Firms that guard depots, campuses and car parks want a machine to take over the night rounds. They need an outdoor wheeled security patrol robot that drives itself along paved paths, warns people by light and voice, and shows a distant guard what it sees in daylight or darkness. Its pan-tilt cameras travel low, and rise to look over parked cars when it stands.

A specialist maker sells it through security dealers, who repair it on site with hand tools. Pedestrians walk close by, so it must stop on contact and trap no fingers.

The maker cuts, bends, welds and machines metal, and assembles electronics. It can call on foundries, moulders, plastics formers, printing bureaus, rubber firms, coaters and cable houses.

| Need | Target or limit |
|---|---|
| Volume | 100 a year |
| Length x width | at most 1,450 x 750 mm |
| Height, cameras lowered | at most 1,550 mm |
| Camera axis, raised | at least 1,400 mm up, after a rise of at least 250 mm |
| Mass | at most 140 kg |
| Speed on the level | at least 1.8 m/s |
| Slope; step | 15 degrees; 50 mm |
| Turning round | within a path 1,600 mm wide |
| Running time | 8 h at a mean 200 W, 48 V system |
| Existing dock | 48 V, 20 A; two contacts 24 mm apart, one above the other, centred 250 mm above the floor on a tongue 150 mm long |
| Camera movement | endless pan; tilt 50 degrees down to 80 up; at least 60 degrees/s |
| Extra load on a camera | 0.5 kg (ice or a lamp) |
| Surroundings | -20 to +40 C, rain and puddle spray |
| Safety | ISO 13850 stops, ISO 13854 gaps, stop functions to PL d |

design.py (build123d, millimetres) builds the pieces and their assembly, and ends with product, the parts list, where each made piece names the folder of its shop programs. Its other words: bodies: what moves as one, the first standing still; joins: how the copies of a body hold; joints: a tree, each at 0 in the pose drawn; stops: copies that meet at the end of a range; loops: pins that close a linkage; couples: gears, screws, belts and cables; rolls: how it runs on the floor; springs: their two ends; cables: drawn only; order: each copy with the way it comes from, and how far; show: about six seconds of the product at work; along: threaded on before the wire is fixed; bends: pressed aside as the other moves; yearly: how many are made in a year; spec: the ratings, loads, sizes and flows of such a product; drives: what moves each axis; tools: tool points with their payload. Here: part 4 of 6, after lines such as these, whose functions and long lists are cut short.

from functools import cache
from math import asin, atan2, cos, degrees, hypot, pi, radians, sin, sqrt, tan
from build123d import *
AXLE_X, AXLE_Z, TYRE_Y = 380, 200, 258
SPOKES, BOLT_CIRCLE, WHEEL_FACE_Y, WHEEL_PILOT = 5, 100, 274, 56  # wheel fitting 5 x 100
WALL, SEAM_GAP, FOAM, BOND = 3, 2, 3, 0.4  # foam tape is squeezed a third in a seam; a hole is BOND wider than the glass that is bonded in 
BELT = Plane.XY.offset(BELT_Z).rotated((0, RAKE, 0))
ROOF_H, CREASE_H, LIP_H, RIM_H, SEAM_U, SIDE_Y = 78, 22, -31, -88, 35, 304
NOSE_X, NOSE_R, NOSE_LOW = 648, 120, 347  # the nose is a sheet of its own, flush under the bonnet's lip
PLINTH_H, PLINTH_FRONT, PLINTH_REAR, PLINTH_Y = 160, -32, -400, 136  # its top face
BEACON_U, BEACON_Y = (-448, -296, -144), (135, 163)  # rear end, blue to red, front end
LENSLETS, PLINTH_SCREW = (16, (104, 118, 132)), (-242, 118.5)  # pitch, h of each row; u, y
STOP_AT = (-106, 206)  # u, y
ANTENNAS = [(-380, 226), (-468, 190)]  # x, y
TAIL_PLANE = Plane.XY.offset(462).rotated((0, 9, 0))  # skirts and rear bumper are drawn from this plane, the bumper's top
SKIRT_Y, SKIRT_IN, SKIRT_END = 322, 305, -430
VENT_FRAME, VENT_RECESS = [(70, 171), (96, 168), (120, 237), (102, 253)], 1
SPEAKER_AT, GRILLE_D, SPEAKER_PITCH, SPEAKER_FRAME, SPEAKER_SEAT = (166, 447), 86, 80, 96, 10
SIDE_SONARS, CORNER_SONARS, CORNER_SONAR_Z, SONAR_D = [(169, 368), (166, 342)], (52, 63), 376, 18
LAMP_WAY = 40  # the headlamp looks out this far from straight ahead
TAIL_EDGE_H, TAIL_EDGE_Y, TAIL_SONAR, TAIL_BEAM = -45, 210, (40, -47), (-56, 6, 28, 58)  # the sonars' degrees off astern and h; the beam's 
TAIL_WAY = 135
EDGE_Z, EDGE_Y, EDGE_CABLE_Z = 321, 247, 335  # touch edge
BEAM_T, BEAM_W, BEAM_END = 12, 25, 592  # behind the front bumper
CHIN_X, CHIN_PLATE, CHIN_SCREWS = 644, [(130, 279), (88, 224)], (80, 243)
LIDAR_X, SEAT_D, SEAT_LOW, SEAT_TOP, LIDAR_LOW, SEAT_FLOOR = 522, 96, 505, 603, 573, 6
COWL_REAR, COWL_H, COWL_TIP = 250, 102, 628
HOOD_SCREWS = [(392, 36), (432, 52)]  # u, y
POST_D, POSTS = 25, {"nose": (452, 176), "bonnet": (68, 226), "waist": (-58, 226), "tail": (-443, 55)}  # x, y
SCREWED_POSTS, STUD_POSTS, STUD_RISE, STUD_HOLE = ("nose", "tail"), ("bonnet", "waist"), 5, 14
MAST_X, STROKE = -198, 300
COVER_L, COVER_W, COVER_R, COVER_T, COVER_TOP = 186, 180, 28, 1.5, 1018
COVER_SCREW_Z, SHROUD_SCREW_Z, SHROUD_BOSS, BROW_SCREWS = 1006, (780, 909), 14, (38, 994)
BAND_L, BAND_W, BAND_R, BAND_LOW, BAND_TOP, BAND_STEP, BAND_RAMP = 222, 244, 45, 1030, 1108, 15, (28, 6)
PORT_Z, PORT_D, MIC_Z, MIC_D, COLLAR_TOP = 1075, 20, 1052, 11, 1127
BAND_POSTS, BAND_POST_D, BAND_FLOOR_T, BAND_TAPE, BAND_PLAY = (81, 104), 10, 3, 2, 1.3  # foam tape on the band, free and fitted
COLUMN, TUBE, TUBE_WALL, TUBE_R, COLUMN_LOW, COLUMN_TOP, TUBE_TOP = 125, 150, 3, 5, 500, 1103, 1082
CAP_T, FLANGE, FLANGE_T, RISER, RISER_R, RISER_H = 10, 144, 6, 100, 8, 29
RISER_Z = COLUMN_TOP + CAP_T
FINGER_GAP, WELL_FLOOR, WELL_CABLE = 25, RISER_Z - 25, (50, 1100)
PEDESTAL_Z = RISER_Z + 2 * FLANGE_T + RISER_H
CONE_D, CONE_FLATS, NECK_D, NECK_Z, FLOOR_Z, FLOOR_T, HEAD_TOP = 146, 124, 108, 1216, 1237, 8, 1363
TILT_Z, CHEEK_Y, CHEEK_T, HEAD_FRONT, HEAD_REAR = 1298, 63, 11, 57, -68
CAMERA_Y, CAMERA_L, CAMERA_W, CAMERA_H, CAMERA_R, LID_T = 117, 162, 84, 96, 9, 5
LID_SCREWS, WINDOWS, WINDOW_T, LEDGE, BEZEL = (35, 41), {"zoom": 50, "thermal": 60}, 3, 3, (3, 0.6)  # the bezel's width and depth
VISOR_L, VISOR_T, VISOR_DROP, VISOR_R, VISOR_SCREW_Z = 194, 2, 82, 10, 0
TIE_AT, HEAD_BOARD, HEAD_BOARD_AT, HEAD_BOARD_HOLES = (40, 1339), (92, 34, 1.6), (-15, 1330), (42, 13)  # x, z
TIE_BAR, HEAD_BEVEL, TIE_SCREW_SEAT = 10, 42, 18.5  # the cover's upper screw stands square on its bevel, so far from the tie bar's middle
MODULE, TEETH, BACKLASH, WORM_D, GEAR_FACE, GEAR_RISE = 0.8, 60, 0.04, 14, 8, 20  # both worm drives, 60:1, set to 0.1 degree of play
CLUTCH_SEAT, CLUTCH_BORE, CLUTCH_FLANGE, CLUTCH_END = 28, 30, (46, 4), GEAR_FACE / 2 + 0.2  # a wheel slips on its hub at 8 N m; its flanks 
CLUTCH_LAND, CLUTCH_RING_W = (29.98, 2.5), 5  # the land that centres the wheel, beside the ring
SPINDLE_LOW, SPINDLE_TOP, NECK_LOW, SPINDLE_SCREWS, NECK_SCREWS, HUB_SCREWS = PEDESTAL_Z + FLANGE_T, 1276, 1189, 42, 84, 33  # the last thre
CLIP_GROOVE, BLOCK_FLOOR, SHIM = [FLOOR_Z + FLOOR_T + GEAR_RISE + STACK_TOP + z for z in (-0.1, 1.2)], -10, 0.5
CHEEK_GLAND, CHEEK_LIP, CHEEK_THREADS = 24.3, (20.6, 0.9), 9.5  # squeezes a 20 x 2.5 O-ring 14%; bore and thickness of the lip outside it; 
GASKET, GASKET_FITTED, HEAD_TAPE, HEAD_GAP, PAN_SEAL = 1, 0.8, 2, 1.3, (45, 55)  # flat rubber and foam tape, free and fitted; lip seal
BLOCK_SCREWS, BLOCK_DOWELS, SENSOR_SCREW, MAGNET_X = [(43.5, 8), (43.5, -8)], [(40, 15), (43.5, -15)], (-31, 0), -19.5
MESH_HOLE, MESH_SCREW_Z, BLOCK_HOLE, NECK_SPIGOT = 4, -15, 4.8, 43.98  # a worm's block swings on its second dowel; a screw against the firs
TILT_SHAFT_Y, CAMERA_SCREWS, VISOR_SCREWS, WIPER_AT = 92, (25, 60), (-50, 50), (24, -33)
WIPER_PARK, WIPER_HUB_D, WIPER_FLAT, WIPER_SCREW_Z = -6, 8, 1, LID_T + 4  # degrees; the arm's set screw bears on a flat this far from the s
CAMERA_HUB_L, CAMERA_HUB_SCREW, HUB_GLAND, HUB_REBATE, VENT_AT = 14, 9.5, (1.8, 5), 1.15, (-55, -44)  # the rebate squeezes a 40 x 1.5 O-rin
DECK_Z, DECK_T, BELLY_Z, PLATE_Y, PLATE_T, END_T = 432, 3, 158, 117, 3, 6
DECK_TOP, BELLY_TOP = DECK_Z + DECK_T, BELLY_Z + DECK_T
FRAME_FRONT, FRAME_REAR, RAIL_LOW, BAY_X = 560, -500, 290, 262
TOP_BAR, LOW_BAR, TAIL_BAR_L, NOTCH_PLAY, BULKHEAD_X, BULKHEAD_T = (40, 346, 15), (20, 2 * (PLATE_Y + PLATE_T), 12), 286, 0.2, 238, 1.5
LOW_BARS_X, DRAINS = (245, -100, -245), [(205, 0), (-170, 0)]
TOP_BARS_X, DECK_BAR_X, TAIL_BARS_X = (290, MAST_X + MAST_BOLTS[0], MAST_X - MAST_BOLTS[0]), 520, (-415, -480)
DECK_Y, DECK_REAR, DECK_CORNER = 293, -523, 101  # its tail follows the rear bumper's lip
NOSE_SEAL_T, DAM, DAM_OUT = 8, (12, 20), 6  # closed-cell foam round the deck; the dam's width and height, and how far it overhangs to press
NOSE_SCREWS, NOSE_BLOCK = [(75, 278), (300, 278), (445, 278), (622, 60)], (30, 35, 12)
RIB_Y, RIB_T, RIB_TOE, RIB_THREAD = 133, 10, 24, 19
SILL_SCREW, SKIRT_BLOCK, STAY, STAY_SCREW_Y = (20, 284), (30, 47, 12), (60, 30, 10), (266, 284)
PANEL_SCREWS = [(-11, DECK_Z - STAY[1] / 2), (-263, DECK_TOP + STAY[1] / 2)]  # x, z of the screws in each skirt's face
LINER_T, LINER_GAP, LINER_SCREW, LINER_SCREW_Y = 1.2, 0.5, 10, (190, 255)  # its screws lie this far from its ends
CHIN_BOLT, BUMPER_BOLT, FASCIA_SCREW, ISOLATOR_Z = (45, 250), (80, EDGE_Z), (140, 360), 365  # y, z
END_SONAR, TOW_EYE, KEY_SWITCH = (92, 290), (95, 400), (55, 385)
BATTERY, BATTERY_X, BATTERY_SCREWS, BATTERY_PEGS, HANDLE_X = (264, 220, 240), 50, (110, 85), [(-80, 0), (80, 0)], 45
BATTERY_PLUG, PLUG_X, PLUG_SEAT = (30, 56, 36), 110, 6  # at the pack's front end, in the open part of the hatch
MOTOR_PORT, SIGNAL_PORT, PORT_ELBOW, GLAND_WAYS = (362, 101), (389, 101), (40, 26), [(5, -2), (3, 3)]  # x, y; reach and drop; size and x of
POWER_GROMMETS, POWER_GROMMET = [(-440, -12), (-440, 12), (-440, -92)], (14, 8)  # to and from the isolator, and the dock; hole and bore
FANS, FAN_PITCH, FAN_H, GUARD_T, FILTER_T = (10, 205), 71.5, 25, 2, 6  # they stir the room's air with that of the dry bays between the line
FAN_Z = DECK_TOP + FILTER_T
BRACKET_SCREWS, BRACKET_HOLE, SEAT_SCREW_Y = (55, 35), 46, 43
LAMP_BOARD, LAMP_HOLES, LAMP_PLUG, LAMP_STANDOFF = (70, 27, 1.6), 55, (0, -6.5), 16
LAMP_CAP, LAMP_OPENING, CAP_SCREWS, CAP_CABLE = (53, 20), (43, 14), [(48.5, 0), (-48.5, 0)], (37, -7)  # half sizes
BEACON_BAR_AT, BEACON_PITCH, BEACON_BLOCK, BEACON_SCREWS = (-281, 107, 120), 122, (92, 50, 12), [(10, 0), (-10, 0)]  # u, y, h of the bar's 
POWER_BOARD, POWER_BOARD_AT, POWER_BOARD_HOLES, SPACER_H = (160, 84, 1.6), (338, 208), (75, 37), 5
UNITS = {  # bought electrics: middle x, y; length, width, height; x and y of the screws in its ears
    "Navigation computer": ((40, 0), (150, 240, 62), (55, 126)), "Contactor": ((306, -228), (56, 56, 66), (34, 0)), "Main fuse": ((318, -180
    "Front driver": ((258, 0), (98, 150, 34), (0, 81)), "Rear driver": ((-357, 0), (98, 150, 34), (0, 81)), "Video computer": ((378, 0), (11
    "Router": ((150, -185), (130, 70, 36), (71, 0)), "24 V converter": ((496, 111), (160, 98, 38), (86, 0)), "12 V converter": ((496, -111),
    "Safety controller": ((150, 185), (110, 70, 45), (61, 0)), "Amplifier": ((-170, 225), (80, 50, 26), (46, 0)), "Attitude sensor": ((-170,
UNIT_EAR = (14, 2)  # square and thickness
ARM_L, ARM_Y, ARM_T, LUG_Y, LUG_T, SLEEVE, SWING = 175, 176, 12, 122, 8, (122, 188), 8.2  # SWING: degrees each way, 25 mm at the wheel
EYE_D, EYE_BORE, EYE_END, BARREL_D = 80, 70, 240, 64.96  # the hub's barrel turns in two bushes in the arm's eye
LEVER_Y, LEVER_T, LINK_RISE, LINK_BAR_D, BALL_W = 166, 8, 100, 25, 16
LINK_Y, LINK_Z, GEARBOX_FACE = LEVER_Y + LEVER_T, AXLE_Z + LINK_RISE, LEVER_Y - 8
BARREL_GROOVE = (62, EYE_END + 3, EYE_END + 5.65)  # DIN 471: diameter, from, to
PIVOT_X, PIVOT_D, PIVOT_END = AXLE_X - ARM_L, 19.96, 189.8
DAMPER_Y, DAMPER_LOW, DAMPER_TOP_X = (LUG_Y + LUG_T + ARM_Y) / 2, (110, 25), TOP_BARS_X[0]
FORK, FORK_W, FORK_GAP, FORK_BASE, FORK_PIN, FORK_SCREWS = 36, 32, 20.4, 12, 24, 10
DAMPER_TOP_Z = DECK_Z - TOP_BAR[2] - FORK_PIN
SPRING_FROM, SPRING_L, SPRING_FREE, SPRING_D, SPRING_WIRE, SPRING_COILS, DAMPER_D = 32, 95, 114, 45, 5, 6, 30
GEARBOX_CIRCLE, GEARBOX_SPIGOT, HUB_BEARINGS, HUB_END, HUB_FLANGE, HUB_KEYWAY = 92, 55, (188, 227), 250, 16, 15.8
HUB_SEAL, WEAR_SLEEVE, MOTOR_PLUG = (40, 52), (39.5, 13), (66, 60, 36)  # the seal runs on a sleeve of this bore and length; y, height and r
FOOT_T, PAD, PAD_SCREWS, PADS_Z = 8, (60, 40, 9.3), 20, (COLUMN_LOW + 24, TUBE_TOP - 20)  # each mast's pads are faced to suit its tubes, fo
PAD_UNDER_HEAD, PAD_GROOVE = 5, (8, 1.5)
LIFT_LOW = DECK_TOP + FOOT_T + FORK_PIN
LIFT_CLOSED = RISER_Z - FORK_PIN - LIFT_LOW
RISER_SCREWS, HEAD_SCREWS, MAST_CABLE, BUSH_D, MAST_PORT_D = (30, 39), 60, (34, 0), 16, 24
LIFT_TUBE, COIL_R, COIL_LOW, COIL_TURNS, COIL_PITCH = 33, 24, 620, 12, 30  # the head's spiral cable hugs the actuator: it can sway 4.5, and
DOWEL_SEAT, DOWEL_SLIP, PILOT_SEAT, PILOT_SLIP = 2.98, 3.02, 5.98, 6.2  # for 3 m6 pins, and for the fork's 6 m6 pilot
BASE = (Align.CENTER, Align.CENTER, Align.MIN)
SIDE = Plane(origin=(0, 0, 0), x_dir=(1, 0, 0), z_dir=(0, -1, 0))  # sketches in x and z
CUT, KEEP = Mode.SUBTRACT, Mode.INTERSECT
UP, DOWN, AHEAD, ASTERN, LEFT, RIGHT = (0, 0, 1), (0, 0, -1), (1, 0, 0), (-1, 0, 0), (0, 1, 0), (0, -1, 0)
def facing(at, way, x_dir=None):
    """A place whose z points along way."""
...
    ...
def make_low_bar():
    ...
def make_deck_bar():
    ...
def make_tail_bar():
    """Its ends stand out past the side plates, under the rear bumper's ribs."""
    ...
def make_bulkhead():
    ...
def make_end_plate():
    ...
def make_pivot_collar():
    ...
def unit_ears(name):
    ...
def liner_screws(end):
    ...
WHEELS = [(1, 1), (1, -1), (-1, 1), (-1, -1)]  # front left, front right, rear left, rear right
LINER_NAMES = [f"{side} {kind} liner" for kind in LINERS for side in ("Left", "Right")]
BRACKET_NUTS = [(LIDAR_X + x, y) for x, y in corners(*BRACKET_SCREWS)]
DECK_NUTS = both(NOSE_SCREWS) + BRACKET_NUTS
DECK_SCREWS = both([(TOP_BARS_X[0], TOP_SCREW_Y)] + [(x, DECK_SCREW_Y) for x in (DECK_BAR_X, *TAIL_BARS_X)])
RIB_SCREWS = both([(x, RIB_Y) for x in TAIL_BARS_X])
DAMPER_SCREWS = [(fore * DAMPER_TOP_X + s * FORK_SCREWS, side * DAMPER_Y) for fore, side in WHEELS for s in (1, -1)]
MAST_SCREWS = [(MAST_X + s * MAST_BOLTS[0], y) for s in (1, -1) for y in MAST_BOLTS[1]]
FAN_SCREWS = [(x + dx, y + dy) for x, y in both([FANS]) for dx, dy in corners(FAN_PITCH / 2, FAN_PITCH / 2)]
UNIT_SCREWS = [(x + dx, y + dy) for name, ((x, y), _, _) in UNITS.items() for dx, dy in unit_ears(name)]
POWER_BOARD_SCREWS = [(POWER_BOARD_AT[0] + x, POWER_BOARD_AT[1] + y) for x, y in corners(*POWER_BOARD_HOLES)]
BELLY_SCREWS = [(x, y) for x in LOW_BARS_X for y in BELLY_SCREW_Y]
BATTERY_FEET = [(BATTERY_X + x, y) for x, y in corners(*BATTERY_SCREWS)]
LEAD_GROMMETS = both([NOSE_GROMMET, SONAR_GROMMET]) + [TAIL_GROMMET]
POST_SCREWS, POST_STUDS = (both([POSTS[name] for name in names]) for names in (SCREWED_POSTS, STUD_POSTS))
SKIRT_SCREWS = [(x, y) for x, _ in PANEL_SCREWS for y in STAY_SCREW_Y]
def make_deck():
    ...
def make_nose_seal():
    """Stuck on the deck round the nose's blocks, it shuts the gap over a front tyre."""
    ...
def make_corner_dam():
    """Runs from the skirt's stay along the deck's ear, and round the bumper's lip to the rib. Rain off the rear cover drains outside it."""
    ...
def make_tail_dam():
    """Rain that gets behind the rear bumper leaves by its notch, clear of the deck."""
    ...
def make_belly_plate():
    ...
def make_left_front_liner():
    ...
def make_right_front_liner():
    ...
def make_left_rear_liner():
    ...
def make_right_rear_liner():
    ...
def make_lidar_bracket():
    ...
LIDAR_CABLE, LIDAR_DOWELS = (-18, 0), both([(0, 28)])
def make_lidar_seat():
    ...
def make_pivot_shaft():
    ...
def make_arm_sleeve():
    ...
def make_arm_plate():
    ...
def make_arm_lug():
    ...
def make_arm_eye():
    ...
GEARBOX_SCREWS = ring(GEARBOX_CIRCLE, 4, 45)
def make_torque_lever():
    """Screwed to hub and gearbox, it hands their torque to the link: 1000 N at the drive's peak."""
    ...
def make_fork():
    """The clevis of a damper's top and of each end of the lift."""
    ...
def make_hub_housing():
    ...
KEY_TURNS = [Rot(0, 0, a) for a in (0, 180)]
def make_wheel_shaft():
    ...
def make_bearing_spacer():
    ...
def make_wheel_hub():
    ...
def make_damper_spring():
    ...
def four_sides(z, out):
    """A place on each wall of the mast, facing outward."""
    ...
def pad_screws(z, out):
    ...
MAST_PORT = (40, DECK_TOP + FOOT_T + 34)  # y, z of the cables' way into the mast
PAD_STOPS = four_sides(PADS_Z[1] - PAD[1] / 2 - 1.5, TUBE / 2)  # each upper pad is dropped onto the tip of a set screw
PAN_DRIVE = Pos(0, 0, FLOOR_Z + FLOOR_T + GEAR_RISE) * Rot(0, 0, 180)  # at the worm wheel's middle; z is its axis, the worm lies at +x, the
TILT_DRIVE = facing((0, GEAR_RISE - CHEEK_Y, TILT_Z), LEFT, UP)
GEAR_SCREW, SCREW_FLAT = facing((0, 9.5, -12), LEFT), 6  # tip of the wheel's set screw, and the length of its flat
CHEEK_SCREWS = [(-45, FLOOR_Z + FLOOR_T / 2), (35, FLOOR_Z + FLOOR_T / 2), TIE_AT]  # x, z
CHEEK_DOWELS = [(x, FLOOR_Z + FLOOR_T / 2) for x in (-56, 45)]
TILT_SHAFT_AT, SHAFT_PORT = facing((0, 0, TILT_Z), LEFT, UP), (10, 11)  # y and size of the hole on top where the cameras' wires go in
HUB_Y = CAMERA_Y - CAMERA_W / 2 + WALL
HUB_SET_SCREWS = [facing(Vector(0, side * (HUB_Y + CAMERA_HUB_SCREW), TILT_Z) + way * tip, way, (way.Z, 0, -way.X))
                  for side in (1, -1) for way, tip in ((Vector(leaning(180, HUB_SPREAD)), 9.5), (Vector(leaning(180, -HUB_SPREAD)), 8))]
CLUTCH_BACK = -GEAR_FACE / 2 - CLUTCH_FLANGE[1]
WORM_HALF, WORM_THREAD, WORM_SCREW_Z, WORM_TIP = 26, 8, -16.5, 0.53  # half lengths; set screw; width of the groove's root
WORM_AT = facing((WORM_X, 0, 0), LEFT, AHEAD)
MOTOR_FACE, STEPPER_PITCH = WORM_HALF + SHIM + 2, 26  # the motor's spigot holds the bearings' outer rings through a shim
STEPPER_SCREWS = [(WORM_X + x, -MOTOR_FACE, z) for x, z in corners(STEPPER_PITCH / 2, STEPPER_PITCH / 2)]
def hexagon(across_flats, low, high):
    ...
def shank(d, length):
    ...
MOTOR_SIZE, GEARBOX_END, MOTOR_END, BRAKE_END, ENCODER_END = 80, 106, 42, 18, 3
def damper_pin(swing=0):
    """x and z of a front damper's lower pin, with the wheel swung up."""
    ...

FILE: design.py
def make_slip_ring_rotor():
    return turned([(0, 3), (3, 3), (3, 4.1), (4.5, 4.1), (4.5, 19.9), (3, 19.9), (3, 30), (0, 30)])


def make_home_sensor():
    """Stands beside the worm wheel's hub; the origin is its screw."""
    return block(-4, 13, -4, 4, 0, 3) + block(7, 13, -4, 4, 0, GEAR_RISE + CLUTCH_BACK - 1.5) - rods([(0, 0, 0)], UP, 3.2, 3)


def camera_module(lens):
    with BuildPart() as module:
        add([block(14, 62, -24, 24, -24, 26), block(18, 67, -8, 8, WALL - CAMERA_H / 2, 0)] + rods([(60, 0, 0)], AHEAD, lens, 19))
        add(rods([(x, 0, WALL - CAMERA_H / 2) for x in CAMERA_SCREWS], UP, 3, 8), mode=CUT)
    return module.part


def make_wiper_motor():
    return tube(0, 12, -26, LID_T) + tube(0, 14, LID_T, LID_T + 1) - rods([(0, 0, -10)], UP, 3.05, 20)


def make_wiper_shaft():
    return tube(0, 3, -10, LID_T + 6) - block(-2, 2, -2, -WIPER_FLAT, LID_T + 2, LID_T + 6)


WIPER_REACH = (15, 64)


def make_wiper_blade():
    """Its lip stands 0.3 into the glass."""
    return prism(SIDE, [(-1.2, LID_T + 3), (-0.3, LID_T - 0.3), (0.3, LID_T - 0.3), (1.2, LID_T + 3)], -WIPER_REACH[1], -WIPER_REACH[0])


def make_wiper():
    with BuildPart() as arm:
        add([tube(0, WIPER_HUB_D, LID_T + 1.2, LID_T + 7), block(-1.5, 1.5, 0, WIPER_REACH[1], LID_T + 3, LID_T + 6)])
        add(rods([(0, 0, LID_T + 6)], DOWN, DOWEL_SLIP, 6) + rods([(0, 0, WIPER_SCREW_Z)], RIGHT, 2.5, WIPER_HUB_D), mode=CUT)  # slides onto the shaft
    return arm.part


def make_band_camera():
    """Looks along +x; the origin lies between its two screws."""
    side, high = BAND_CAMERA_FOOT[1], PORT_Z - BAND_LOW
    with BuildPart() as camera:
        add([block(-4, 5, -side - 5, side + 5, 0, 2), block(-4, 5, -16, 16, 0, high + 7.2)] + rods([(0, 0, high)], AHEAD, 14, 21))
        add(rods([(0, s * side, 0) for s in (1, -1)], UP, 3.2, 2), mode=CUT)
    return camera.part


def make_lidar():
    high = SEAT_TOP - LIDAR_LOW
    return turned([(3, 0), (43, 0), (43, high), (41, high + 3), (30, high + 3), (36, high + 22), (36, high + 42), (32, high + 46), (0, high + 46), (0, 10), (3, 10)]) - rods(at_z(LIDAR_DOWELS, 0), UP, DOWEL_SLIP, 5)


def make_battery():
    """Lifted by two handles over hand wells; two tapered feet find their holes in the belly plate."""
    length, width, high = BATTERY
    with BuildPart() as pack:
        add([plate(oblong(length / 2, width / 2), high, radius=8), plate(oblong(BATTERY_PLUG[0] / 2 + 3, BATTERY_PLUG[1] / 2 + 3), high + PLUG_SEAT, radius=6).moved(Pos(PLUG_X, 0))])
        for x in (-HANDLE_X, HANDLE_X):
            extrude(plan(level(high - 28), x - 35, x + 35, 58, 10), amount=28, mode=CUT)
            add(prism(Plane.YZ, across([(76, high + 26), (76, high - 5), (62, high - 5), (62, high + 14)]), x - 10, x + 10, 4))
        add([turned([(0, -8), (4, -8), (7.8, -DECK_T), (7.8, 0), (0, 0)]).moved(Pos(*at)) for at in BATTERY_PEGS])
        add(rods(at_z(corners(*BATTERY_SCREWS), 0), UP, 6, 12), mode=CUT)
    return pack.part


def make_battery_plug():
    length, width, high = BATTERY_PLUG
    return plate(oblong(length / 2, width / 2), high, radius=4)


FINNED = ("Navigation computer", "Video computer", "24 V converter", "12 V converter")


@cache
def unit(name):
    """A boxed unit with ears that are screwed down from above, and a row of sockets on top."""
    length, width, high = UNITS[name][1]
    with BuildPart() as case:
        add(plate(oblong(length / 2, width / 2), high, radius=3))
        if name in FINNED:
            add([block(-length / 2, length / 2, s * y, s * (y + 5), high - 10, high) for y in range(14, int(width / 2) - 6, 8) for s in (1, -1)], mode=CUT)
        add(block(-length / 2 + 6, length / 2 - 6, -9, 9, high, high + 8) if length >= width or name in FINNED else block(-9, 9, -width / 2 + 6, width / 2 - 6, high, high + 8))
        with Locations(*unit_ears(name)):
            Box(UNIT_EAR[0], *UNIT_EAR, align=BASE)
            Cylinder(4.5 / 2, UNIT_EAR[1], align=BASE, mode=CUT)
    return case.part


def make_fan():
    with BuildPart() as fan:
        add(plate(oblong(40, 40), FAN_H, [(76, [(0, 0)]), (4.4, corners(FAN_PITCH / 2, FAN_PITCH / 2))], 4))
        add([tube(0, 32, 0, 23), block(-39, 39, -2, 2, 0, 3), block(-2, 2, -39, 39, 0, 3)])
        add([block(15, 36, -0.6, 0.6, -10, 10).moved(Rot(0, 0, a) * Pos(0, 0, 14) * Rot(45, 0, 0)) for a in range(0, 360, 60)])
    return fan.part


def make_fan_filter():
    """The frame that holds the mat under a fan."""
    with BuildPart() as frame:
        add(plate(oblong(40, 40), FILTER_T, [(76, [(0, 0)]), (4.4, corners(FAN_PITCH / 2, FAN_PITCH / 2))], 4))
        add([block(-39, 39, -2, 2, FILTER_T - 1, FILTER_T), block(-2, 2, -39, 39, FILTER_T - 1, FILTER_T)])
    return frame.part


def make_fan_guard():
    eyes, leg = corners(FAN_PITCH / 2, FAN_PITCH / 2), FAN_PITCH / sqrt(2)
    with BuildPart() as guard:
        add([tube(d - GUARD_T, d + GUARD_T, 0, GUARD_T) for d in (16, 31, 46, 61, 76)] + rods(at_z(eyes, 0), UP, 8, GUARD_T))
        add([block(-leg, leg, -0.8, 0.8, 0, GUARD_T).moved(Rot(0, 0, a)) for a in (45, -45)])
        add(rods(at_z(eyes, 0), UP, 4.6, GUARD_T), mode=CUT)
    return guard.part


def make_speaker():
    frame = plate(oblong(SPEAKER_FRAME / 2, SPEAKER_FRAME / 2), 2, [(4.2, corners(SPEAKER_PITCH / 2, SPEAKER_PITCH / 2)), (86, [(0, 0)])], 8)
    return frame + turned([(45, 0), (45, 2), (26, 22), (30, 22), (30, 37), (0, 37), (0, 10), (12, 14), (42, 0)])


def make_sonar():
    """Its bezel stops on the panel, at z = 0."""
    r = SONAR_D / 2
    return turned([(0, 1), (r + 0.5, 1), (r + 1.5, 0), (r, 0), (r, -16), (2.5, -16), (2.5, -22), (0, -22)])


def make_stop_button():
    return turned([(0, 11), (14.7, 11), (14.7, 0), (11, 0), (11, -14), (10.5, -14), (10.5, -47), (0, -47)])


def make_stop_head():
    return turned([(0, 11), (9, 11), (9, 18), (15, 20), (15, 27), (11, 31), (0, 32)])


def panel_nut(d, across_flats, high):
    return hexagon(across_flats, 0, high) - rods([(0, 0, 0)], UP, d, high)


def make_antenna():
    with BuildPart() as antenna:
        add(turned([(0, -24), (6, -24), (6, 0), (12, 0), (11, 80), (0, 80)]))
        fillet(antenna.edges().group_by(Axis.Z)[-1], 8)
    return antenna.part


def make_isolator():
    return turned([(0, -34), (10, -34), (10, -16), (11, -16), (11, 0), (25, 0), (25, 10), (17, 12), (17, 20), (0, 20)]) + block(-4, 4, -22, 22, 12, 32)


def make_charging_block():
    y = CHIN_BOLT[0]
    return plate(oblong(y + 14, 24), 12, [(6.6, [(y, 0), (-y, 0)])], 5) - [make_charging_contact().moved(Pos(0, z, 12)) for z in (12, -12)]


def make_charging_contact():
    return block(-32, 32, -6, 6, -3, 3) + block(-32, 32, -8, 8, -5, -3)


def make_tail_lamp():
    return turned([(0, -0.8), (6, -0.8), (6, -4), (8, -4), (8, -24), (0, -24)])

def make_post_stud():
    """Its ball snaps through a grommet in the deck."""
    ball = -STUD_RISE - DECK_T - 3
    with BuildPart() as stud_:
        add([turned([(0, 10), (3, 10), (3, 0), (4, 0), (4, ball), (4.7, ball - 1.5), (4.7, ball - 2.5), (2.5, ball - 6), (0, ball - 6)]), hexagon(13, 2 - STUD_RISE, 0)])
    return stud_.part


def make_key_switch():
    return turned([(0, 10), (13, 10), (14.5, 0), (11, 0), (11, -16), (10.5, -16), (10.5, -34), (0, -34)]) - block(-1, 1, -5, 5, 4, 10)


def make_eye_bolt():  # DIN 580 M8
    with BuildPart() as bolt:
        add(turned(shank(8, 13) + [(4, 0), (10, 0), (8, 6), (0, 6)]))
        with Locations(Pos(0, 0, 18) * Rot(90, 0, 0)):
            Torus(13.9, 3.9)
    return bolt.part


# ======== Where each copy goes. A screw's z points toward its driver.
def flat(points, z, way=UP):
    return [facing((x, y, z), way) for x, y in points]


def on(place, places):
    return [place * p for p in places]


def each(places, offsets):
    return [p * o for p in places for o in offsets]


def upright(y, thickness, side):
    """For a plate drawn in x and z whose inner face lies y from the middle."""
    return facing((0, y + thickness if side > 0 else -y, 0), RIGHT)


FLIP = Rot(180, 0, 0)
ON_BELT, ON_MAST = Location(BELT), Pos(MAST_X, 0, 0)
AXLES = [facing((fore * AXLE_X, 0, AXLE_Z), (0, side, 0), (-side, 0, 0)) for fore, side in WHEELS]  # z outward, y up
PIVOTS = [facing((fore * PIVOT_X, 0, AXLE_Z), (0, side, 0), (-side, 0, 0)) for fore, side in WHEELS]
LINK_PINS = [end * Pos(0, LINK_RISE, LINK_Y) for pair in zip(PIVOTS, AXLES) for end in pair]  # on the frame, on the lever
DAMPERS = [facing((fore * DAMPER_TOP_X, side * DAMPER_Y, DAMPER_TOP_Z), (fore * (damper_pin()[0] - DAMPER_TOP_X), 0, damper_pin()[1] - DAMPER_TOP_Z), (damper_pin()[1] - DAMPER_TOP_Z, 0, fore * (DAMPER_TOP_X - damper_pin()[0]))) for fore, side in WHEELS]
DRIVES = on(ON_MAST, [PAN_DRIVE, TILT_DRIVE])
CAMERAS = [ON_MAST * Pos(0, side * CAMERA_Y, TILT_Z) for side in (1, -1)]  # thermal on the left, zoom on the right
LIDS = each(CAMERAS, [facing((CAMERA_L / 2 + GASKET_FITTED, 0, 0), AHEAD)]) + each(CAMERAS, [facing((-CAMERA_L / 2 - GASKET_FITTED, 0, 0), ASTERN)])
WIPER_PLACE = LIDS[1] * Pos(*WIPER_AT) * Rot(0, 0, WIPER_PARK)
CHEEKS = [ON_MAST * facing((0, side * (CHEEK_Y + CHEEK_T), 0), (0, -side, 0), (side, 0, 0)) for side in (1, -1)]
STOPS = on(ON_BELT, flat(both([STOP_AT]), ROOF_H))
PODS = [Pos(x, y, roof_z(x)) for x, y in both(ANTENNAS)]
SPEAKERS = [facing((SPEAKER_AT[0], side * SPEAKER_Y, SPEAKER_AT[1]), (0, -side, 0), BELT.x_dir) for side in (1, -1)]
LIFT_PINS = [ON_MAST * Pos(0, 0, LIFT_LOW + z) for z in (0, LIFT_CLOSED)]
FORK_PINS = [Pos(fore * DAMPER_TOP_X, side * DAMPER_Y, DAMPER_TOP_Z) * facing((0, 0, 0), (0, side, 0)) for fore, side in WHEELS] + each(LIFT_PINS, [facing((0, 0, 0), LEFT)])
LOW_PINS = [facing((fore * damper_pin()[0], 0, damper_pin()[1]), (0, side, 0)) for fore, side in WHEELS]
LAMPS = [facing(flipped(LAMP_PLACE.position, side), flipped(leaning(LAMP_WAY, 0), side), (-side * sin(radians(LAMP_WAY)), cos(radians(LAMP_WAY)), 0)) for side in (1, -1)]
BEACON_BARS = [ON_BELT * facing(flipped(BEACON_BAR_AT, side), (0, side, 0), (side, 0, 0)) for side in (1, -1)]
BEACONS = [bar * Pos(side * fore * BEACON_PITCH / 2, 0, LAMP_STANDOFF) * Rot(0, 0, 180) for bar, side in zip(BEACON_BARS, (1, -1)) for fore in (1, -1)]  # red ahead of blue
LAMP_CAPS = [lamp * Pos(0, 0, -LAMP_STANDOFF) for lamp in LAMPS]
HEAD_BOARD_PLACE = ON_MAST * facing((HEAD_BOARD_AT[0], CHEEK_Y - SPACER_H, HEAD_BOARD_AT[1]), RIGHT)
CHARGER = facing((FRAME_REAR - END_T, 0, CHIN_BOLT[1]), ASTERN)
ISOLATOR = facing((FRAME_REAR - END_T, 0, ISOLATOR_Z), ASTERN)


def on_tail(points):
    """On the outside of the rear end plate."""
    return [facing((FRAME_REAR - END_T, y, z), ASTERN) for y, z in points]


def arm_places(y, thickness):
    """For a flat arm piece whose inner face lies y from the middle."""
    return [facing((fore * PIVOT_X, side * (y + thickness * (fore == side)), AXLE_Z), (0, -fore, 0), (fore, 0, 0)) for fore, side in WHEELS]


def along(places, *distances):
    return each(places, [Pos(0, 0, d) for d in distances])


def backward(places, distance):
    return each(places, [Pos(0, 0, distance) * FLIP])


HERE = [Location()]
AT = {
    # frame
    "Side plate": [upright(PLATE_Y, PLATE_T, side) for side in (1, -1)],
    "Top bar": [Pos(x, 0, DECK_Z - TOP_BAR[2]) for x in TOP_BARS_X],
    "Low bar": [Pos(x, 0, BELLY_TOP) for x in LOW_BARS_X], "Deck bar": [Pos(DECK_BAR_X, 0, DECK_Z - LOW_BAR[2])], "Tail bar": [Pos(x, 0, DECK_Z - LOW_BAR[2]) for x in TAIL_BARS_X],
    "Bulkhead": [facing((s * BULKHEAD_X - BULKHEAD_T / 2, 0, 0), AHEAD) for s in (1, -1)],
    "End plate": [facing((x, 0, 0), AHEAD) for x in (FRAME_FRONT, FRAME_REAR - END_T)],
    "Pivot collar": each(PIVOTS, [Pos(0, 0, PLATE_Y) * FLIP]),
    "Pivot shaft": PIVOTS[::2], "Link bar": on(Pos(0, 0, LINK_RISE), PIVOTS[::2]),
    "Pivot set screw": each(PIVOTS, [facing((0, -18, PLATE_Y - 12), RIGHT)]),
    "Belly plate": [Pos(0, 0, BELLY_Z)],
    "Belly screw": flat(BELLY_SCREWS + BATTERY_FEET, BELLY_Z, DOWN),
    **dict.fromkeys(LINER_NAMES, HERE),
    "Liner nut": flat(liner_screws(0), BELLY_TOP + LINER_T) + flat(liner_screws(-1), DECK_Z - LINER_T, DOWN),
    "Liner screw": flat(liner_screws(0), BELLY_Z, DOWN) + flat(liner_screws(-1), DECK_TOP),
    "Deck": [Pos(0, 0, DECK_Z)],
    "Deck nut": flat(DECK_NUTS, DECK_Z, DOWN),
    "Deck screw": flat(DECK_SCREWS, DECK_TOP),
    "Grommet": flat(POWER_GROMMETS, DECK_Z), "Lead grommet": flat(LEAD_GROMMETS, DECK_Z),
    "Motor connector": [facing((x, y, DECK_Z), DOWN, (-x, 0, 0)) for x, y in corners(*MOTOR_PORT)], "Connector nut": flat(corners(*MOTOR_PORT), DECK_TOP),
    "Signal gland": [facing((x, y, DECK_TOP), UP, (x, 0, 0)) for x, y in corners(*SIGNAL_PORT)], "Gland nut": flat(corners(*SIGNAL_PORT), DECK_Z, DOWN),
    **{name: [Pos(0, 0, DECK_TOP), Pos(0, 0, DECK_TOP + high) * FLIP] for name, high in (("Nose seal", NOSE_SEAL_T), ("Corner dam", DAM[1]))}, "Tail dam": [Pos(DECK_REAR - DAM_OUT + DAM[0] / 2, 0, DECK_TOP)],
    "Cable bush": [facing((FRAME_REAR, 0, CHIN_BOLT[1]), AHEAD)],
    # suspension, drives and wheels
    "Arm sleeve": PIVOTS, "Arm plate": arm_places(ARM_Y, ARM_T), "Arm lug": arm_places(LUG_Y, LUG_T), "Arm eye": AXLES,
    "Eye bush": each(AXLES, [Pos(0, 0, EYE_END), Pos(0, 0, ARM_Y) * FLIP]), "Eye shim": along(AXLES, EYE_END + 2), "Eye circlip": along(AXLES, BARREL_GROOVE[1] + 0.05),
    "Torque lever": along(AXLES, LEVER_Y), "Torque link": on(Pos(0, 0, LINK_RISE), arm_places(LINK_Y + BALL_W / 2, 0)),
    "Link ball": along(LINK_PINS, BALL_W / 2), "Link screw": along(LINK_PINS, BALL_W), "Link nut": backward(LINK_PINS[1::2], -LEVER_T),
    "Pivot bush": each(PIVOTS, [Pos(0, 0, SLEEVE[1]), Pos(0, 0, SLEEVE[0]) * FLIP]),
    "Pivot washer": along(PIVOTS, PIVOT_END), "Pivot screw": along(PIVOTS, PIVOT_END + 1.5),
    "Shaft washer": along(AXLES, WHEEL_FACE_Y + 2), "Shaft screw": along(AXLES, WHEEL_FACE_Y + 6),
    "Fork": backward([Pos(p.position) for p in FORK_PINS[:4]], FORK_PIN) + along(LIFT_PINS[:1], -FORK_PIN) + backward(LIFT_PINS[1:], FORK_PIN),
    "Fork screw": flat(DAMPER_SCREWS, DECK_TOP),
    "Fork pin": along(FORK_PINS, FORK_W / 2), "Damper pin": along(LOW_PINS, ARM_Y + ARM_T),
    "Pin nut": backward(FORK_PINS, -FORK_W / 2) + backward(LOW_PINS, LUG_Y),
    "Damper body": DAMPERS, "Damper rod": DAMPERS, "Damper spring": along(DAMPERS, SPRING_FROM), "Damper collar": along(DAMPERS, SPRING_FROM),
    **dict.fromkeys(("Gearbox", "Gearbox carrier", "Motor stator", "Motor rotor", "Motor brake", "Brake switch", "Motor encoder", "Hub housing", "Wheel shaft", "Bearing spacer", "Wheel hub"), AXLES),
    **dict.fromkeys(("Gearbox key", "Hub key"), each(AXLES, KEY_TURNS)),
    "Brake lever": [facing((fore * (AXLE_X + MOTOR_SIZE / 2), side * (BRAKE_END + MOTOR_END) / 2, AXLE_Z), (fore, 0, 0)) for fore, side in WHEELS],
    "Motor plug": [facing((fore * AXLE_X, side * MOTOR_PLUG[0], AXLE_Z), UP, (-fore, 0, 0)) for fore, side in WHEELS],
    "Hub screw": each(AXLES, flat(GEARBOX_SCREWS, LINK_Y)),
    **dict.fromkeys(("Hub bearing inner", "Hub bearing outer"), along(AXLES, *HUB_BEARINGS)),
    "Hub seal": along(AXLES, HUB_END - 7), "Wear sleeve": along(AXLES, WHEEL_FACE_Y - HUB_FLANGE - WEAR_SLEEVE[1]),
    "Rim": along(AXLES, TYRE_Y), "Tyre": along(AXLES, TYRE_Y), "Hub cap": along(AXLES, WHEEL_FACE_Y + 16),
    "Wheel bolt": each(AXLES, flat(ring(BOLT_CIRCLE, SPOKES, -90), WHEEL_FACE_Y + 9)),
    # electrics
    "Battery": [Pos(BATTERY_X, 0, BELLY_TOP)], "Battery plug": [Pos(BATTERY_X + PLUG_X, 0, BELLY_TOP + BATTERY[2] + PLUG_SEAT)],
    "Bracket screw": flat(BRACKET_NUTS, DECK_TOP + DECK_T),
    **{name: [Pos(*at, DECK_TOP)] for name, (at, _, _) in UNITS.items()},
    "Unit screw": flat(UNIT_SCREWS, DECK_TOP + UNIT_EAR[1]), "Unit nut": flat(UNIT_SCREWS, DECK_Z, DOWN),
    "Power board": [Pos(*POWER_BOARD_AT, DECK_TOP + SPACER_H)],
    "Board standoff": flat(POWER_BOARD_SCREWS, DECK_Z),
    "Board screw": flat(POWER_BOARD_SCREWS, DECK_TOP + SPACER_H + POWER_BOARD[2]),
    "Fan filter": flat(both([FANS]), DECK_TOP), "Filter mat": flat(both([FANS]), DECK_TOP), "Fan": flat(both([FANS]), FAN_Z), "Fan guard": flat(both([FANS]), FAN_Z + FAN_H),
    "Fan screw": flat(FAN_SCREWS, FAN_Z + FAN_H + GUARD_T), "Fan nut": flat(FAN_SCREWS, DECK_Z, DOWN),
    "Isolator": [ISOLATOR], "Isolator nut": backward([ISOLATOR], -END_T),
    "Key switch": on_tail([KEY_SWITCH]), "Key switch nut": backward(on_tail([KEY_SWITCH]), -END_T),
    "Tow eye": on_tail(across([TOW_EYE])), "Tow eye nut": backward(on_tail(across([TOW_EYE])), -END_T),
    "Charging block": [CHARGER], "Charging contact": on(CHARGER, flat([(0, 12), (0, -12)], 12)),
    "Lidar bracket": [Pos(LIDAR_X, 0, DECK_TOP)], "Lidar seat": [Pos(LIDAR_X, 0, SEAT_LOW)], "Lidar": [Pos(LIDAR_X, 0, LIDAR_LOW)],
    **{name: on(Pos(LIDAR_X, 0, 0), flat([at], LIDAR_LOW - SEAT_FLOOR)) for name, at in zip(("Lidar dowel", "Diamond pin"), LIDAR_DOWELS)},
    "Lidar screw": flat([(LIDAR_X, 0)], LIDAR_LOW - SEAT_FLOOR, DOWN), "Seat screw": flat(both([(LIDAR_X, SEAT_SCREW_Y)]), SEAT_LOW - DECK_T, DOWN),
    # body
    **dict.fromkeys(("Bonnet", "Rear cover", "Seam seal", "Left red beacon", "Right red beacon", "Left blue beacon", "Right blue beacon", "Left tail lens", "Right tail lens"), [ON_BELT]),
    **dict.fromkeys(("Nose", "Nose strip", "Left headlamp lens", "Right headlamp lens", "Left reflector", "Right reflector", "Fascia", "Chin", "Touch edge", "Hood"), HERE),
    **dict.fromkeys(("Left skirt", "Right skirt"), [Location(TAIL_PLANE)]), "Rear bumper": [REAR_BUMPER_AT], "Front bumper": [FRONT_BUMPER_AT],
    "Bumper rib": [upright(RIB_Y - RIB_T / 2, RIB_T, side) for side in (1, -1)], "Rib screw": flat(RIB_SCREWS, DECK_Z - LOW_BAR[2], DOWN),
    "Rear beam": [REAR_BUMPER_AT * Pos(0, 0, TAIL_BEAM[0])], "Rear edge": [REAR_BUMPER_AT],
    "Bumper beam": [Pos(0, 0, EDGE_Z - BEAM_T / 2)], "Bumper screw": [facing((FRAME_FRONT, y, z), ASTERN) for y, z in across([BUMPER_BOLT])],
    "Nose block": [Pos(x, y, DECK_TOP) * Rot(0, 0, -90 if x > FRAME_FRONT else 0 if y > 0 else 180) for x, y in both(NOSE_SCREWS)],
    **{f"{name.capitalize()} post": flat(both([at]), post_foot(name)) for name, at in POSTS.items()},
    "Post insert": [place for name, at in POSTS.items() for place in flat(both([at]), post_foot(name), DOWN)],
    "Post screw": flat(POST_SCREWS, DECK_Z, DOWN), "Post stud": flat(POST_STUDS, DECK_TOP + STUD_RISE), "Stud grommet": flat(POST_STUDS, DECK_Z),
    "Nose screw": flat(both(NOSE_SCREWS), DECK_TOP + NOSE_BLOCK[2]),
    "Skirt block": [Pos(x, y, BELLY_TOP) * Rot(0, 0, 0 if y > 0 else 180) for x, y in both([SILL_SCREW])],
    "Skirt stay": [facing((x, side * (SKIRT_Y - WALL), z), (side * (z - DECK_Z), 0, 0), (0, side, 0)) * Pos(0, 0, -STAY[2] / 2) for side in (1, -1) for x, z in PANEL_SCREWS],
    "Panel screw": [facing((x, side * SKIRT_Y, z), (0, side, 0)) for side in (1, -1) for x, z in PANEL_SCREWS],
    "Skirt screw": flat(both([SILL_SCREW]), BELLY_Z, DOWN) + flat(both(SKIRT_SCREWS[:2]), DECK_TOP) + flat(both(SKIRT_SCREWS[2:]), DECK_Z, DOWN),
    "Side marker": [upright(SKIRT_Y - VENT_RECESS, 2, side) for side in (1, -1)],
    "Speaker": SPEAKERS, "Speaker seat": backward(SPEAKERS, 0), "Speaker screw": each(SPEAKERS, flat(corners(SPEAKER_PITCH / 2, SPEAKER_PITCH / 2), 2)),
    "Sonar": [facing(flipped(at, side), flipped(way, side)) for side in (1, -1) for at, way in [((x, SIDE_Y, z), LEFT) for x, z in SIDE_SONARS] + corner_sonars()]
    + on(REAR_BUMPER_AT, TAIL_SONARS) + on_tail(across([END_SONAR])),
    "Lamp board": LAMPS, "Red board": BEACONS[::2], "Blue board": BEACONS[1::2],
    "Lamp screw": each(LAMPS + BEACONS, flat(LAMP_STANDOFFS, LAMP_BOARD[2])), "Lamp standoff": each(LAMPS + BEACONS, flat(LAMP_STANDOFFS, -LAMP_STANDOFF)),
    "Lamp cap": LAMP_CAPS, "Lamp gasket": along(LAMP_CAPS, DECK_T), "Cap screw": each(LAMP_CAPS, flat(CAP_SCREWS, 0, DOWN)), "Lamp grommet": each(LAMP_CAPS, flat([CAP_CABLE], DECK_T, DOWN)),
    "Beacon bar": BEACON_BARS, "Beacon block": along(BEACON_BARS, DECK_T), "Beacon screw": each(BEACON_BARS, flat(BEACON_SCREWS, 0, DOWN)),
    "Beacon divider": [ON_BELT * facing((BEACON_U[1] - side * WALL / 2, 0, 0), (side, 0, 0), (0, side, 0)) for side in (1, -1)], "Plinth screw": on(ON_BELT, flat(both([PLINTH_SCREW]), PLINTH_H)),
    "Tail lamp": [ON_BELT * facing(flipped(TAIL_LED, side), flipped(leaning(TAIL_WAY, 0), side)) for side in (1, -1)],
    "Fascia screw": [facing((NOSE_X - WALL, y, z), ASTERN) for y, z in across([FASCIA_SCREW])],
    **{name: [facing((FRAME_FRONT + END_T + out, y, z), AHEAD) for y, z in across([CHIN_BOLT])] for name, out in (("Chin washer", 10), ("Chin bolt", 11.6))},
    "Charger screw": on(CHARGER, flat([(s * CHIN_BOLT[0], 0) for s in (1, -1)], 12)),
    "Chin plate": [facing((CHIN_X - 2, 0, 0), AHEAD)], "Chin screw": [facing((x + 2, y, z), AHEAD) for x, y, z in CHIN_PLATE_SCREWS],
    "Hood screw": on(ON_BELT, flat(both(HOOD_SCREWS), COWL_H - WALL, DOWN)),
    "Stop guard": STOPS, "Stop button": STOPS, "Stop head": STOPS, "Stop nut": backward(STOPS, -WALL),
    "Antenna pod": PODS, "Antenna": along(PODS, 9), "Antenna nut": backward(PODS, -6),
    # mast
    "Mast foot": [ON_MAST * Pos(0, 0, DECK_TOP)], "Mast screw": flat(MAST_SCREWS, DECK_TOP + FOOT_T),
    **dict.fromkeys(("Mast tube", "Mast edge", "Mast seal", "Column", "Mast cover", "Mast collar", "Brow", "Left shroud", "Right shroud", "Band floor", "Band", "Band seal", "Band cap", "Pedestal", "Pan spindle", "Neck", "Head cover"), [ON_MAST]),
    "Lift housing": LIFT_PINS[:1], "Lift rod": LIFT_PINS[:1], "Lift motor": [LIFT_PINS[0] * Pos(-34, 0, 0)],
    "Lift screw": on(ON_MAST, flat([(s * FORK_SCREWS, 0) for s in (1, -1)], DECK_TOP, DOWN)), "Fork pilot": [ON_MAST * Pos(0, 0, DECK_TOP)], "Pad stop screw": on(ON_MAST, PAD_STOPS),
    "Column cap": [ON_MAST * Pos(0, 0, COLUMN_TOP)],
    "Tube seal": [ON_MAST * Pos(0, 0, TUBE_TOP)], "Port bush": [ON_MAST * facing((TUBE / 2, *MAST_PORT), AHEAD)], "Coil clip": [ON_MAST * Pos(0, 0, COIL_LOW - 30)],
    **{name: on(ON_MAST, flat([MAST_CABLE], z)) for name, z in (("Head socket", RISER_Z), ("Head socket nut", RISER_Z + FLANGE_T), ("Head plug", RISER_Z))},
    "Lower pad": on(ON_MAST, four_sides(PADS_Z[0], COLUMN / 2)), "Upper pad": on(ON_MAST, four_sides(PADS_Z[1], TUBE / 2 - TUBE_WALL - PAD[2])),
    "Lower pad screw": on(ON_MAST, pad_screws(PADS_Z[0], COLUMN / 2 + PAD_UNDER_HEAD)), "Upper pad screw": on(ON_MAST, pad_screws(PADS_Z[1], TUBE / 2)),
    "Cover screw": on(ON_MAST, four_sides(COVER_SCREW_Z, COVER_W / 2)[1::2]), "Brow screw": [ON_MAST * facing((x + 4, y, z), AHEAD) for x, y, z in BROW_AT],
    "Brow nut": [ON_MAST * facing((x - COVER_T, y, z), ASTERN) for x, y, z in BROW_AT],
    "Shroud screw": on(ON_MAST, [p for z in SHROUD_SCREW_Z for p in four_sides(z, SHROUD_SCREW_Y)[1::2]]),
    "Band post": on(ON_MAST, flat(corners(*BAND_POSTS), COVER_TOP + BAND_FLOOR_T)), "Band screw": on(ON_MAST, flat(corners(*BAND_POSTS), COVER_TOP, DOWN) + flat(corners(*BAND_POSTS), BAND_TOP + 3)),
    "Band camera": [ON_MAST * Rot(0, 0, a) * Pos(out - BAND_CAMERA_FOOT[0], 0, BAND_LOW) for a, out in BAND_WAYS],
    "Band camera screw": [ON_MAST * Pos(p) * Pos(0, 0, 2) for p in band_camera_screws()],
    "Well grommet": [ON_MAST * facing((WELL_CABLE[0], FLANGE / 2 + FINGER_GAP, WELL_CABLE[1]), LEFT)],
    **{name: [ON_MAST * Rot(0, 0, a) * facing((out, 0, z), AHEAD) for a, out in BAND_WAYS] for name, z in (("Port glass", PORT_Z), ("Microphone", MIC_Z))},
    "Riser foot": [ON_MAST * Pos(0, 0, RISER_Z)], "Riser tube": [ON_MAST * Pos(0, 0, RISER_Z + FLANGE_T)], "Riser top": [ON_MAST * Pos(0, 0, PEDESTAL_Z - FLANGE_T)],
    "Riser screw": on(ON_MAST, flat(corners(*RISER_SCREWS) + [(s * FORK_SCREWS, 0) for s in (1, -1)], RISER_Z + FLANGE_T)), "Head screw": on(ON_MAST, flat(corners(HEAD_SCREWS, HEAD_SCREWS), SPINDLE_LOW)),
    # head
    "Pedestal plate": [ON_MAST * Pos(0, 0, PEDESTAL_Z)], "Pedestal screw": on(ON_MAST, flat(CONE_SCREWS, PEDESTAL_Z, DOWN)),
    "Spindle screw": on(ON_MAST, flat(ring(SPINDLE_SCREWS, 3), PEDESTAL_Z, DOWN)),
    "Slip ring": [ON_MAST * Pos(0, 0, SPINDLE_LOW)], "Slip ring rotor": [ON_MAST * Pos(0, 0, SPINDLE_LOW)],
    "Pan seal": [ON_MAST * Pos(0, 0, NECK_Z - 8)], "Pan circlip": [ON_MAST * Pos(0, 0, CLIP_GROOVE[0] + 0.1)],
    **dict.fromkeys(("Head bearing inner", "Head bearing outer"), on(ON_MAST, [Pos(0, 0, NECK_LOW + 7) * FLIP, Pos(0, 0, FLOOR_Z + FLOOR_T - 7)]) + each(CHEEKS[:1], [Pos(0, TILT_Z, CHEEK_T - 7)]) + each(CHEEKS[1:], [Pos(0, TILT_Z, CHEEK_T - 7)])),
    "Tilt seal": each(CHEEKS, [Pos(0, TILT_Z, (CHEEK_LIP[1] + CHEEK_T - 7) / 2)]), "Head seal": [ON_MAST, ON_MAST * Pos(0, 2 * (HEAD_GAP - CHEEK_Y) - HEAD_TAPE, 0)],
    "Head floor": [ON_MAST * Pos(0, 0, FLOOR_Z)], "Neck screw": on(ON_MAST, flat(ring(NECK_SCREWS, 3), FLOOR_Z + FLOOR_T)),
    "Left cheek": CHEEKS[:1], "Right cheek": CHEEKS[1:], "Tie bar": [ON_MAST * TIE_PLACE],
    "Cheek screw": [ON_MAST * facing((x, side * (CHEEK_Y + CHEEK_T), z), (0, side, 0)) for side in (1, -1) for x, z in CHEEK_SCREWS],
    "Head cover screw": [ON_MAST * TIE_PLACE * Pos(0, 0, TIE_SCREW_SEAT)], "Head front screw": [ON_MAST * facing((FLOOR_FRONT + 7, 0, FLOOR_Z + 4), AHEAD)],
    **dict.fromkeys(("Worm wheel", "Clutch hub", "Worm block"), DRIVES), "Clutch ring": along(DRIVES, CLUTCH_LAND[1] / 2), "Worm": each(DRIVES, [WORM_AT]),
    "Mesh screw": each(DRIVES, [facing((BLOCK_DOWELS[0][0] + 1.5 + 6, BLOCK_DOWELS[0][1], MESH_SCREW_Z), AHEAD)]),
    "Thrust washer": along(DRIVES, CLUTCH_END), "Stack spring": along(DRIVES, CLUTCH_END + 1), "Block dowel": each(DRIVES, flat(BLOCK_DOWELS, BLOCK_FLOOR - 16)),
    "Cheek dowel": [ON_MAST * facing((x, side * (CHEEK_Y - 9), z), (0, side, 0)) for side in (1, -1) for x, z in CHEEK_DOWELS],
    "Head vent": on(ON_MAST, flat([VENT_AT], FLOOR_Z, DOWN)), "Sill seal": on(ON_MAST, [Pos(FLOOR_FRONT - 2.5, 0, FLOOR_Z + FLOOR_T), facing((FLOOR_REAR, 0, FLOOR_Z + FLOOR_T / 2), ASTERN, UP)]),
    **dict.fromkeys(("Worm bearing inner", "Worm bearing outer"), along(each(DRIVES, [WORM_AT]), -WORM_HALF, WORM_HALF - 5)),
    **dict.fromkeys(("Stepper", "Stepper rotor"), each(DRIVES, [WORM_AT * Pos(0, 0, -MOTOR_FACE)])),
    "Worm shim": each(DRIVES, [WORM_AT * Pos(0, 0, -WORM_HALF - SHIM)]),
    "Stepper screw": each(DRIVES, [facing((x, y - 30, z), RIGHT) for x, y, z in STEPPER_SCREWS]),
    "Worm set screw": each(DRIVES, [WORM_AT * facing((7, 0, WORM_SCREW_Z), AHEAD)]),
    "Wheel set screw": each(DRIVES, [GEAR_SCREW * Pos(0, 0, 6)]), "Hub set screw": along(on(ON_MAST, HUB_SET_SCREWS), 10),
    "Block screw": each(DRIVES, flat(BLOCK_SCREWS, BLOCK_FLOOR)),
    "Home sensor": each(DRIVES, flat([SENSOR_SCREW], -GEAR_RISE)), "Sensor screw": each(DRIVES, flat([SENSOR_SCREW], 3 - GEAR_RISE)),
    "Home magnet": each(DRIVES, [Pos(MAGNET_X, 0, CLUTCH_BACK + 2) * FLIP]),
    "Head board": [HEAD_BOARD_PLACE], "Head board spacer": on(HEAD_BOARD_PLACE, flat(corners(*HEAD_BOARD_HOLES), -SPACER_H)),
    "Head board screw": on(HEAD_BOARD_PLACE, flat(corners(*HEAD_BOARD_HOLES), HEAD_BOARD[2])),

    "Tilt shaft": [ON_MAST * TILT_SHAFT_AT], "Shaft bush": [ON_MAST * Pos(0, SHAFT_PORT[0], TILT_Z + 11.5)],
    **{name: [ON_MAST * facing((0, side * (HUB_Y + out), TILT_Z), (0, side, 0)) for side in (1, -1)] for name, out in (("Camera hub", 0), ("Hub ring", sum(HUB_GLAND) / 2), ("Hub face ring", HUB_REBATE / 2))},
    "Tilt stop screw": [ON_MAST * facing((x, side * (HUB_Y - WALL), TILT_Z + z), (0, -side, 0)) for side in (1, -1) for x, z in STOP_SCREW],
    "Camera hub screw": [ON_MAST * facing((x, side * (HUB_Y - WALL), TILT_Z + z), (0, -side, 0)) for side in (1, -1) for x, z in ring(HUB_SCREWS, 3)],
    "Thermal housing": CAMERAS[:1], "Zoom housing": CAMERAS[1:], "Thermal camera": CAMERAS[:1], "Zoom camera": CAMERAS[1:],
    "Camera screw": each(CAMERAS, flat([(x, 0) for x in CAMERA_SCREWS], -CAMERA_H / 2, DOWN)),
    "Thermal lid": LIDS[:1], "Zoom lid": LIDS[1:2], "Rear lid": LIDS[2:], "Thermal window": along(LIDS[:1], LID_T - WINDOW_T), "Zoom window": along(LIDS[1:2], LID_T - WINDOW_T), "Desiccant": backward(LIDS[2:], 0),
    "Lid gasket": along(LIDS, -GASKET_FITTED), "Lid screw": each(LIDS, flat(corners(*LID_SCREWS), LID_T)),
    "Visor": [CAMERAS[0], CAMERAS[1] * Rot(0, 0, 180)],
    "Visor screw": [at * facing((x, side * (CAMERA_W / 2 + VISOR_T), VISOR_SCREW_Z), (0, side, 0)) for at, side in zip(CAMERAS, (1, -1)) for x in VISOR_SCREWS],
    **dict.fromkeys(("Wiper motor", "Wiper shaft", "Wiper", "Wiper blade"), [WIPER_PLACE]), "Wiper set screw": [WIPER_PLACE * facing((0, -WIPER_HUB_D / 2, WIPER_SCREW_Z), RIGHT)],
}


def placed(name, shape):
    return [place * shape for place in AT[name]]


if __name__ == "__main__":
    assembly = Compound(children=[
        *placed("Side plate", make_side_plate()),  # Side plate
        *placed("Top bar", make_top_bar()),  # Top bar
        *placed("Low bar", make_low_bar()),  # Low bar
        *placed("Deck bar", make_deck_bar()),  # Deck bar
        *placed("Tail bar", make_tail_bar()),  # Tail bar
        *placed("Bulkhead", make_bulkhead()),  # Bulkhead
        *placed("End plate", make_end_plate()),  # End plate
        *placed("Pivot collar", make_pivot_collar()),  # Pivot collar
        *placed("Link bar", make_link_bar()),  # Link bar
        *placed("Belly plate", make_belly_plate()),  # Belly plate
        *placed("Left front liner", make_left_front_liner()),  # Left front liner
        *placed("Right front liner", make_right_front_liner()),  # Right front liner
        *placed("Left rear liner", make_left_rear_liner()),  # Left rear liner
        *placed("Right rear liner", make_right_rear_liner()),  # Right rear liner
        *placed("Deck", make_deck()),  # Deck
        *placed("Nose seal", make_nose_seal()),  # Nose seal
        *placed("Corner dam", make_corner_dam()),  # Corner dam
        *placed("Tail dam", make_tail_dam()),  # Tail dam
        *placed("Lidar bracket", make_lidar_bracket()),  # Lidar bracket
        *placed("Lidar seat", make_lidar_seat()),  # Lidar seat
        *placed("Pivot shaft", make_pivot_shaft()),  # Pivot shaft
        *placed("Arm sleeve", make_arm_sleeve()),  # Arm sleeve
        *placed("Arm plate", make_arm_plate()),  # Arm plate
        *placed("Arm lug", make_arm_lug()),  # Arm lug
        *placed("Arm eye", make_arm_eye()),  # Arm eye
        *placed("Torque lever", make_torque_lever()),  # Torque lever
        *placed("Fork", make_fork()),  # Fork
        *placed("Damper spring", make_damper_spring()),  # Damper spring
        *placed("Hub housing", make_hub_housing()),  # Hub housing
        *placed("Wheel shaft", make_wheel_shaft()),  # Wheel shaft
        *placed("Bearing spacer", make_bearing_spacer()),  # Bearing spacer
        *placed("Wheel hub", make_wheel_hub()),  # Wheel hub
        *placed("Bonnet", make_bonnet()),  # Bonnet
        *placed("Rear cover", make_rear_cover()),  # Rear cover
        *placed("Nose", make_nose()),  # Nose
        *placed("Nose strip", make_nose_strip()),  # Nose strip
        *placed("Front bumper", make_front_bumper()),  # Front bumper
        *placed("Rear bumper", make_rear_bumper()),  # Rear bumper
        *placed("Left skirt", make_left_skirt()),  # Left skirt
        *placed("Right skirt", make_right_skirt()),  # Right skirt
        *placed("Left shroud", make_left_shroud()),  # Left shroud
        *placed("Right shroud", make_right_shroud()),  # Right shroud
        *placed("Left headlamp lens", make_left_headlamp_lens()),  # Left headlamp lens
        *placed("Right headlamp lens", make_right_headlamp_lens()),  # Right headlamp lens
        *placed("Left reflector", make_left_reflector()),  # Left reflector
        *placed("Right reflector", make_right_reflector()),  # Right reflector
        *placed("Left red beacon", make_left_red_beacon()),  # Left red beacon
        *placed("Right red beacon", make_right_red_beacon()),  # Right red beacon
        *placed("Left blue beacon", make_left_blue_beacon()),  # Left blue beacon
        *placed("Right blue beacon", make_right_blue_beacon()),  # Right blue beacon
        *placed("Left tail lens", make_left_tail_lens()),  # Left tail lens
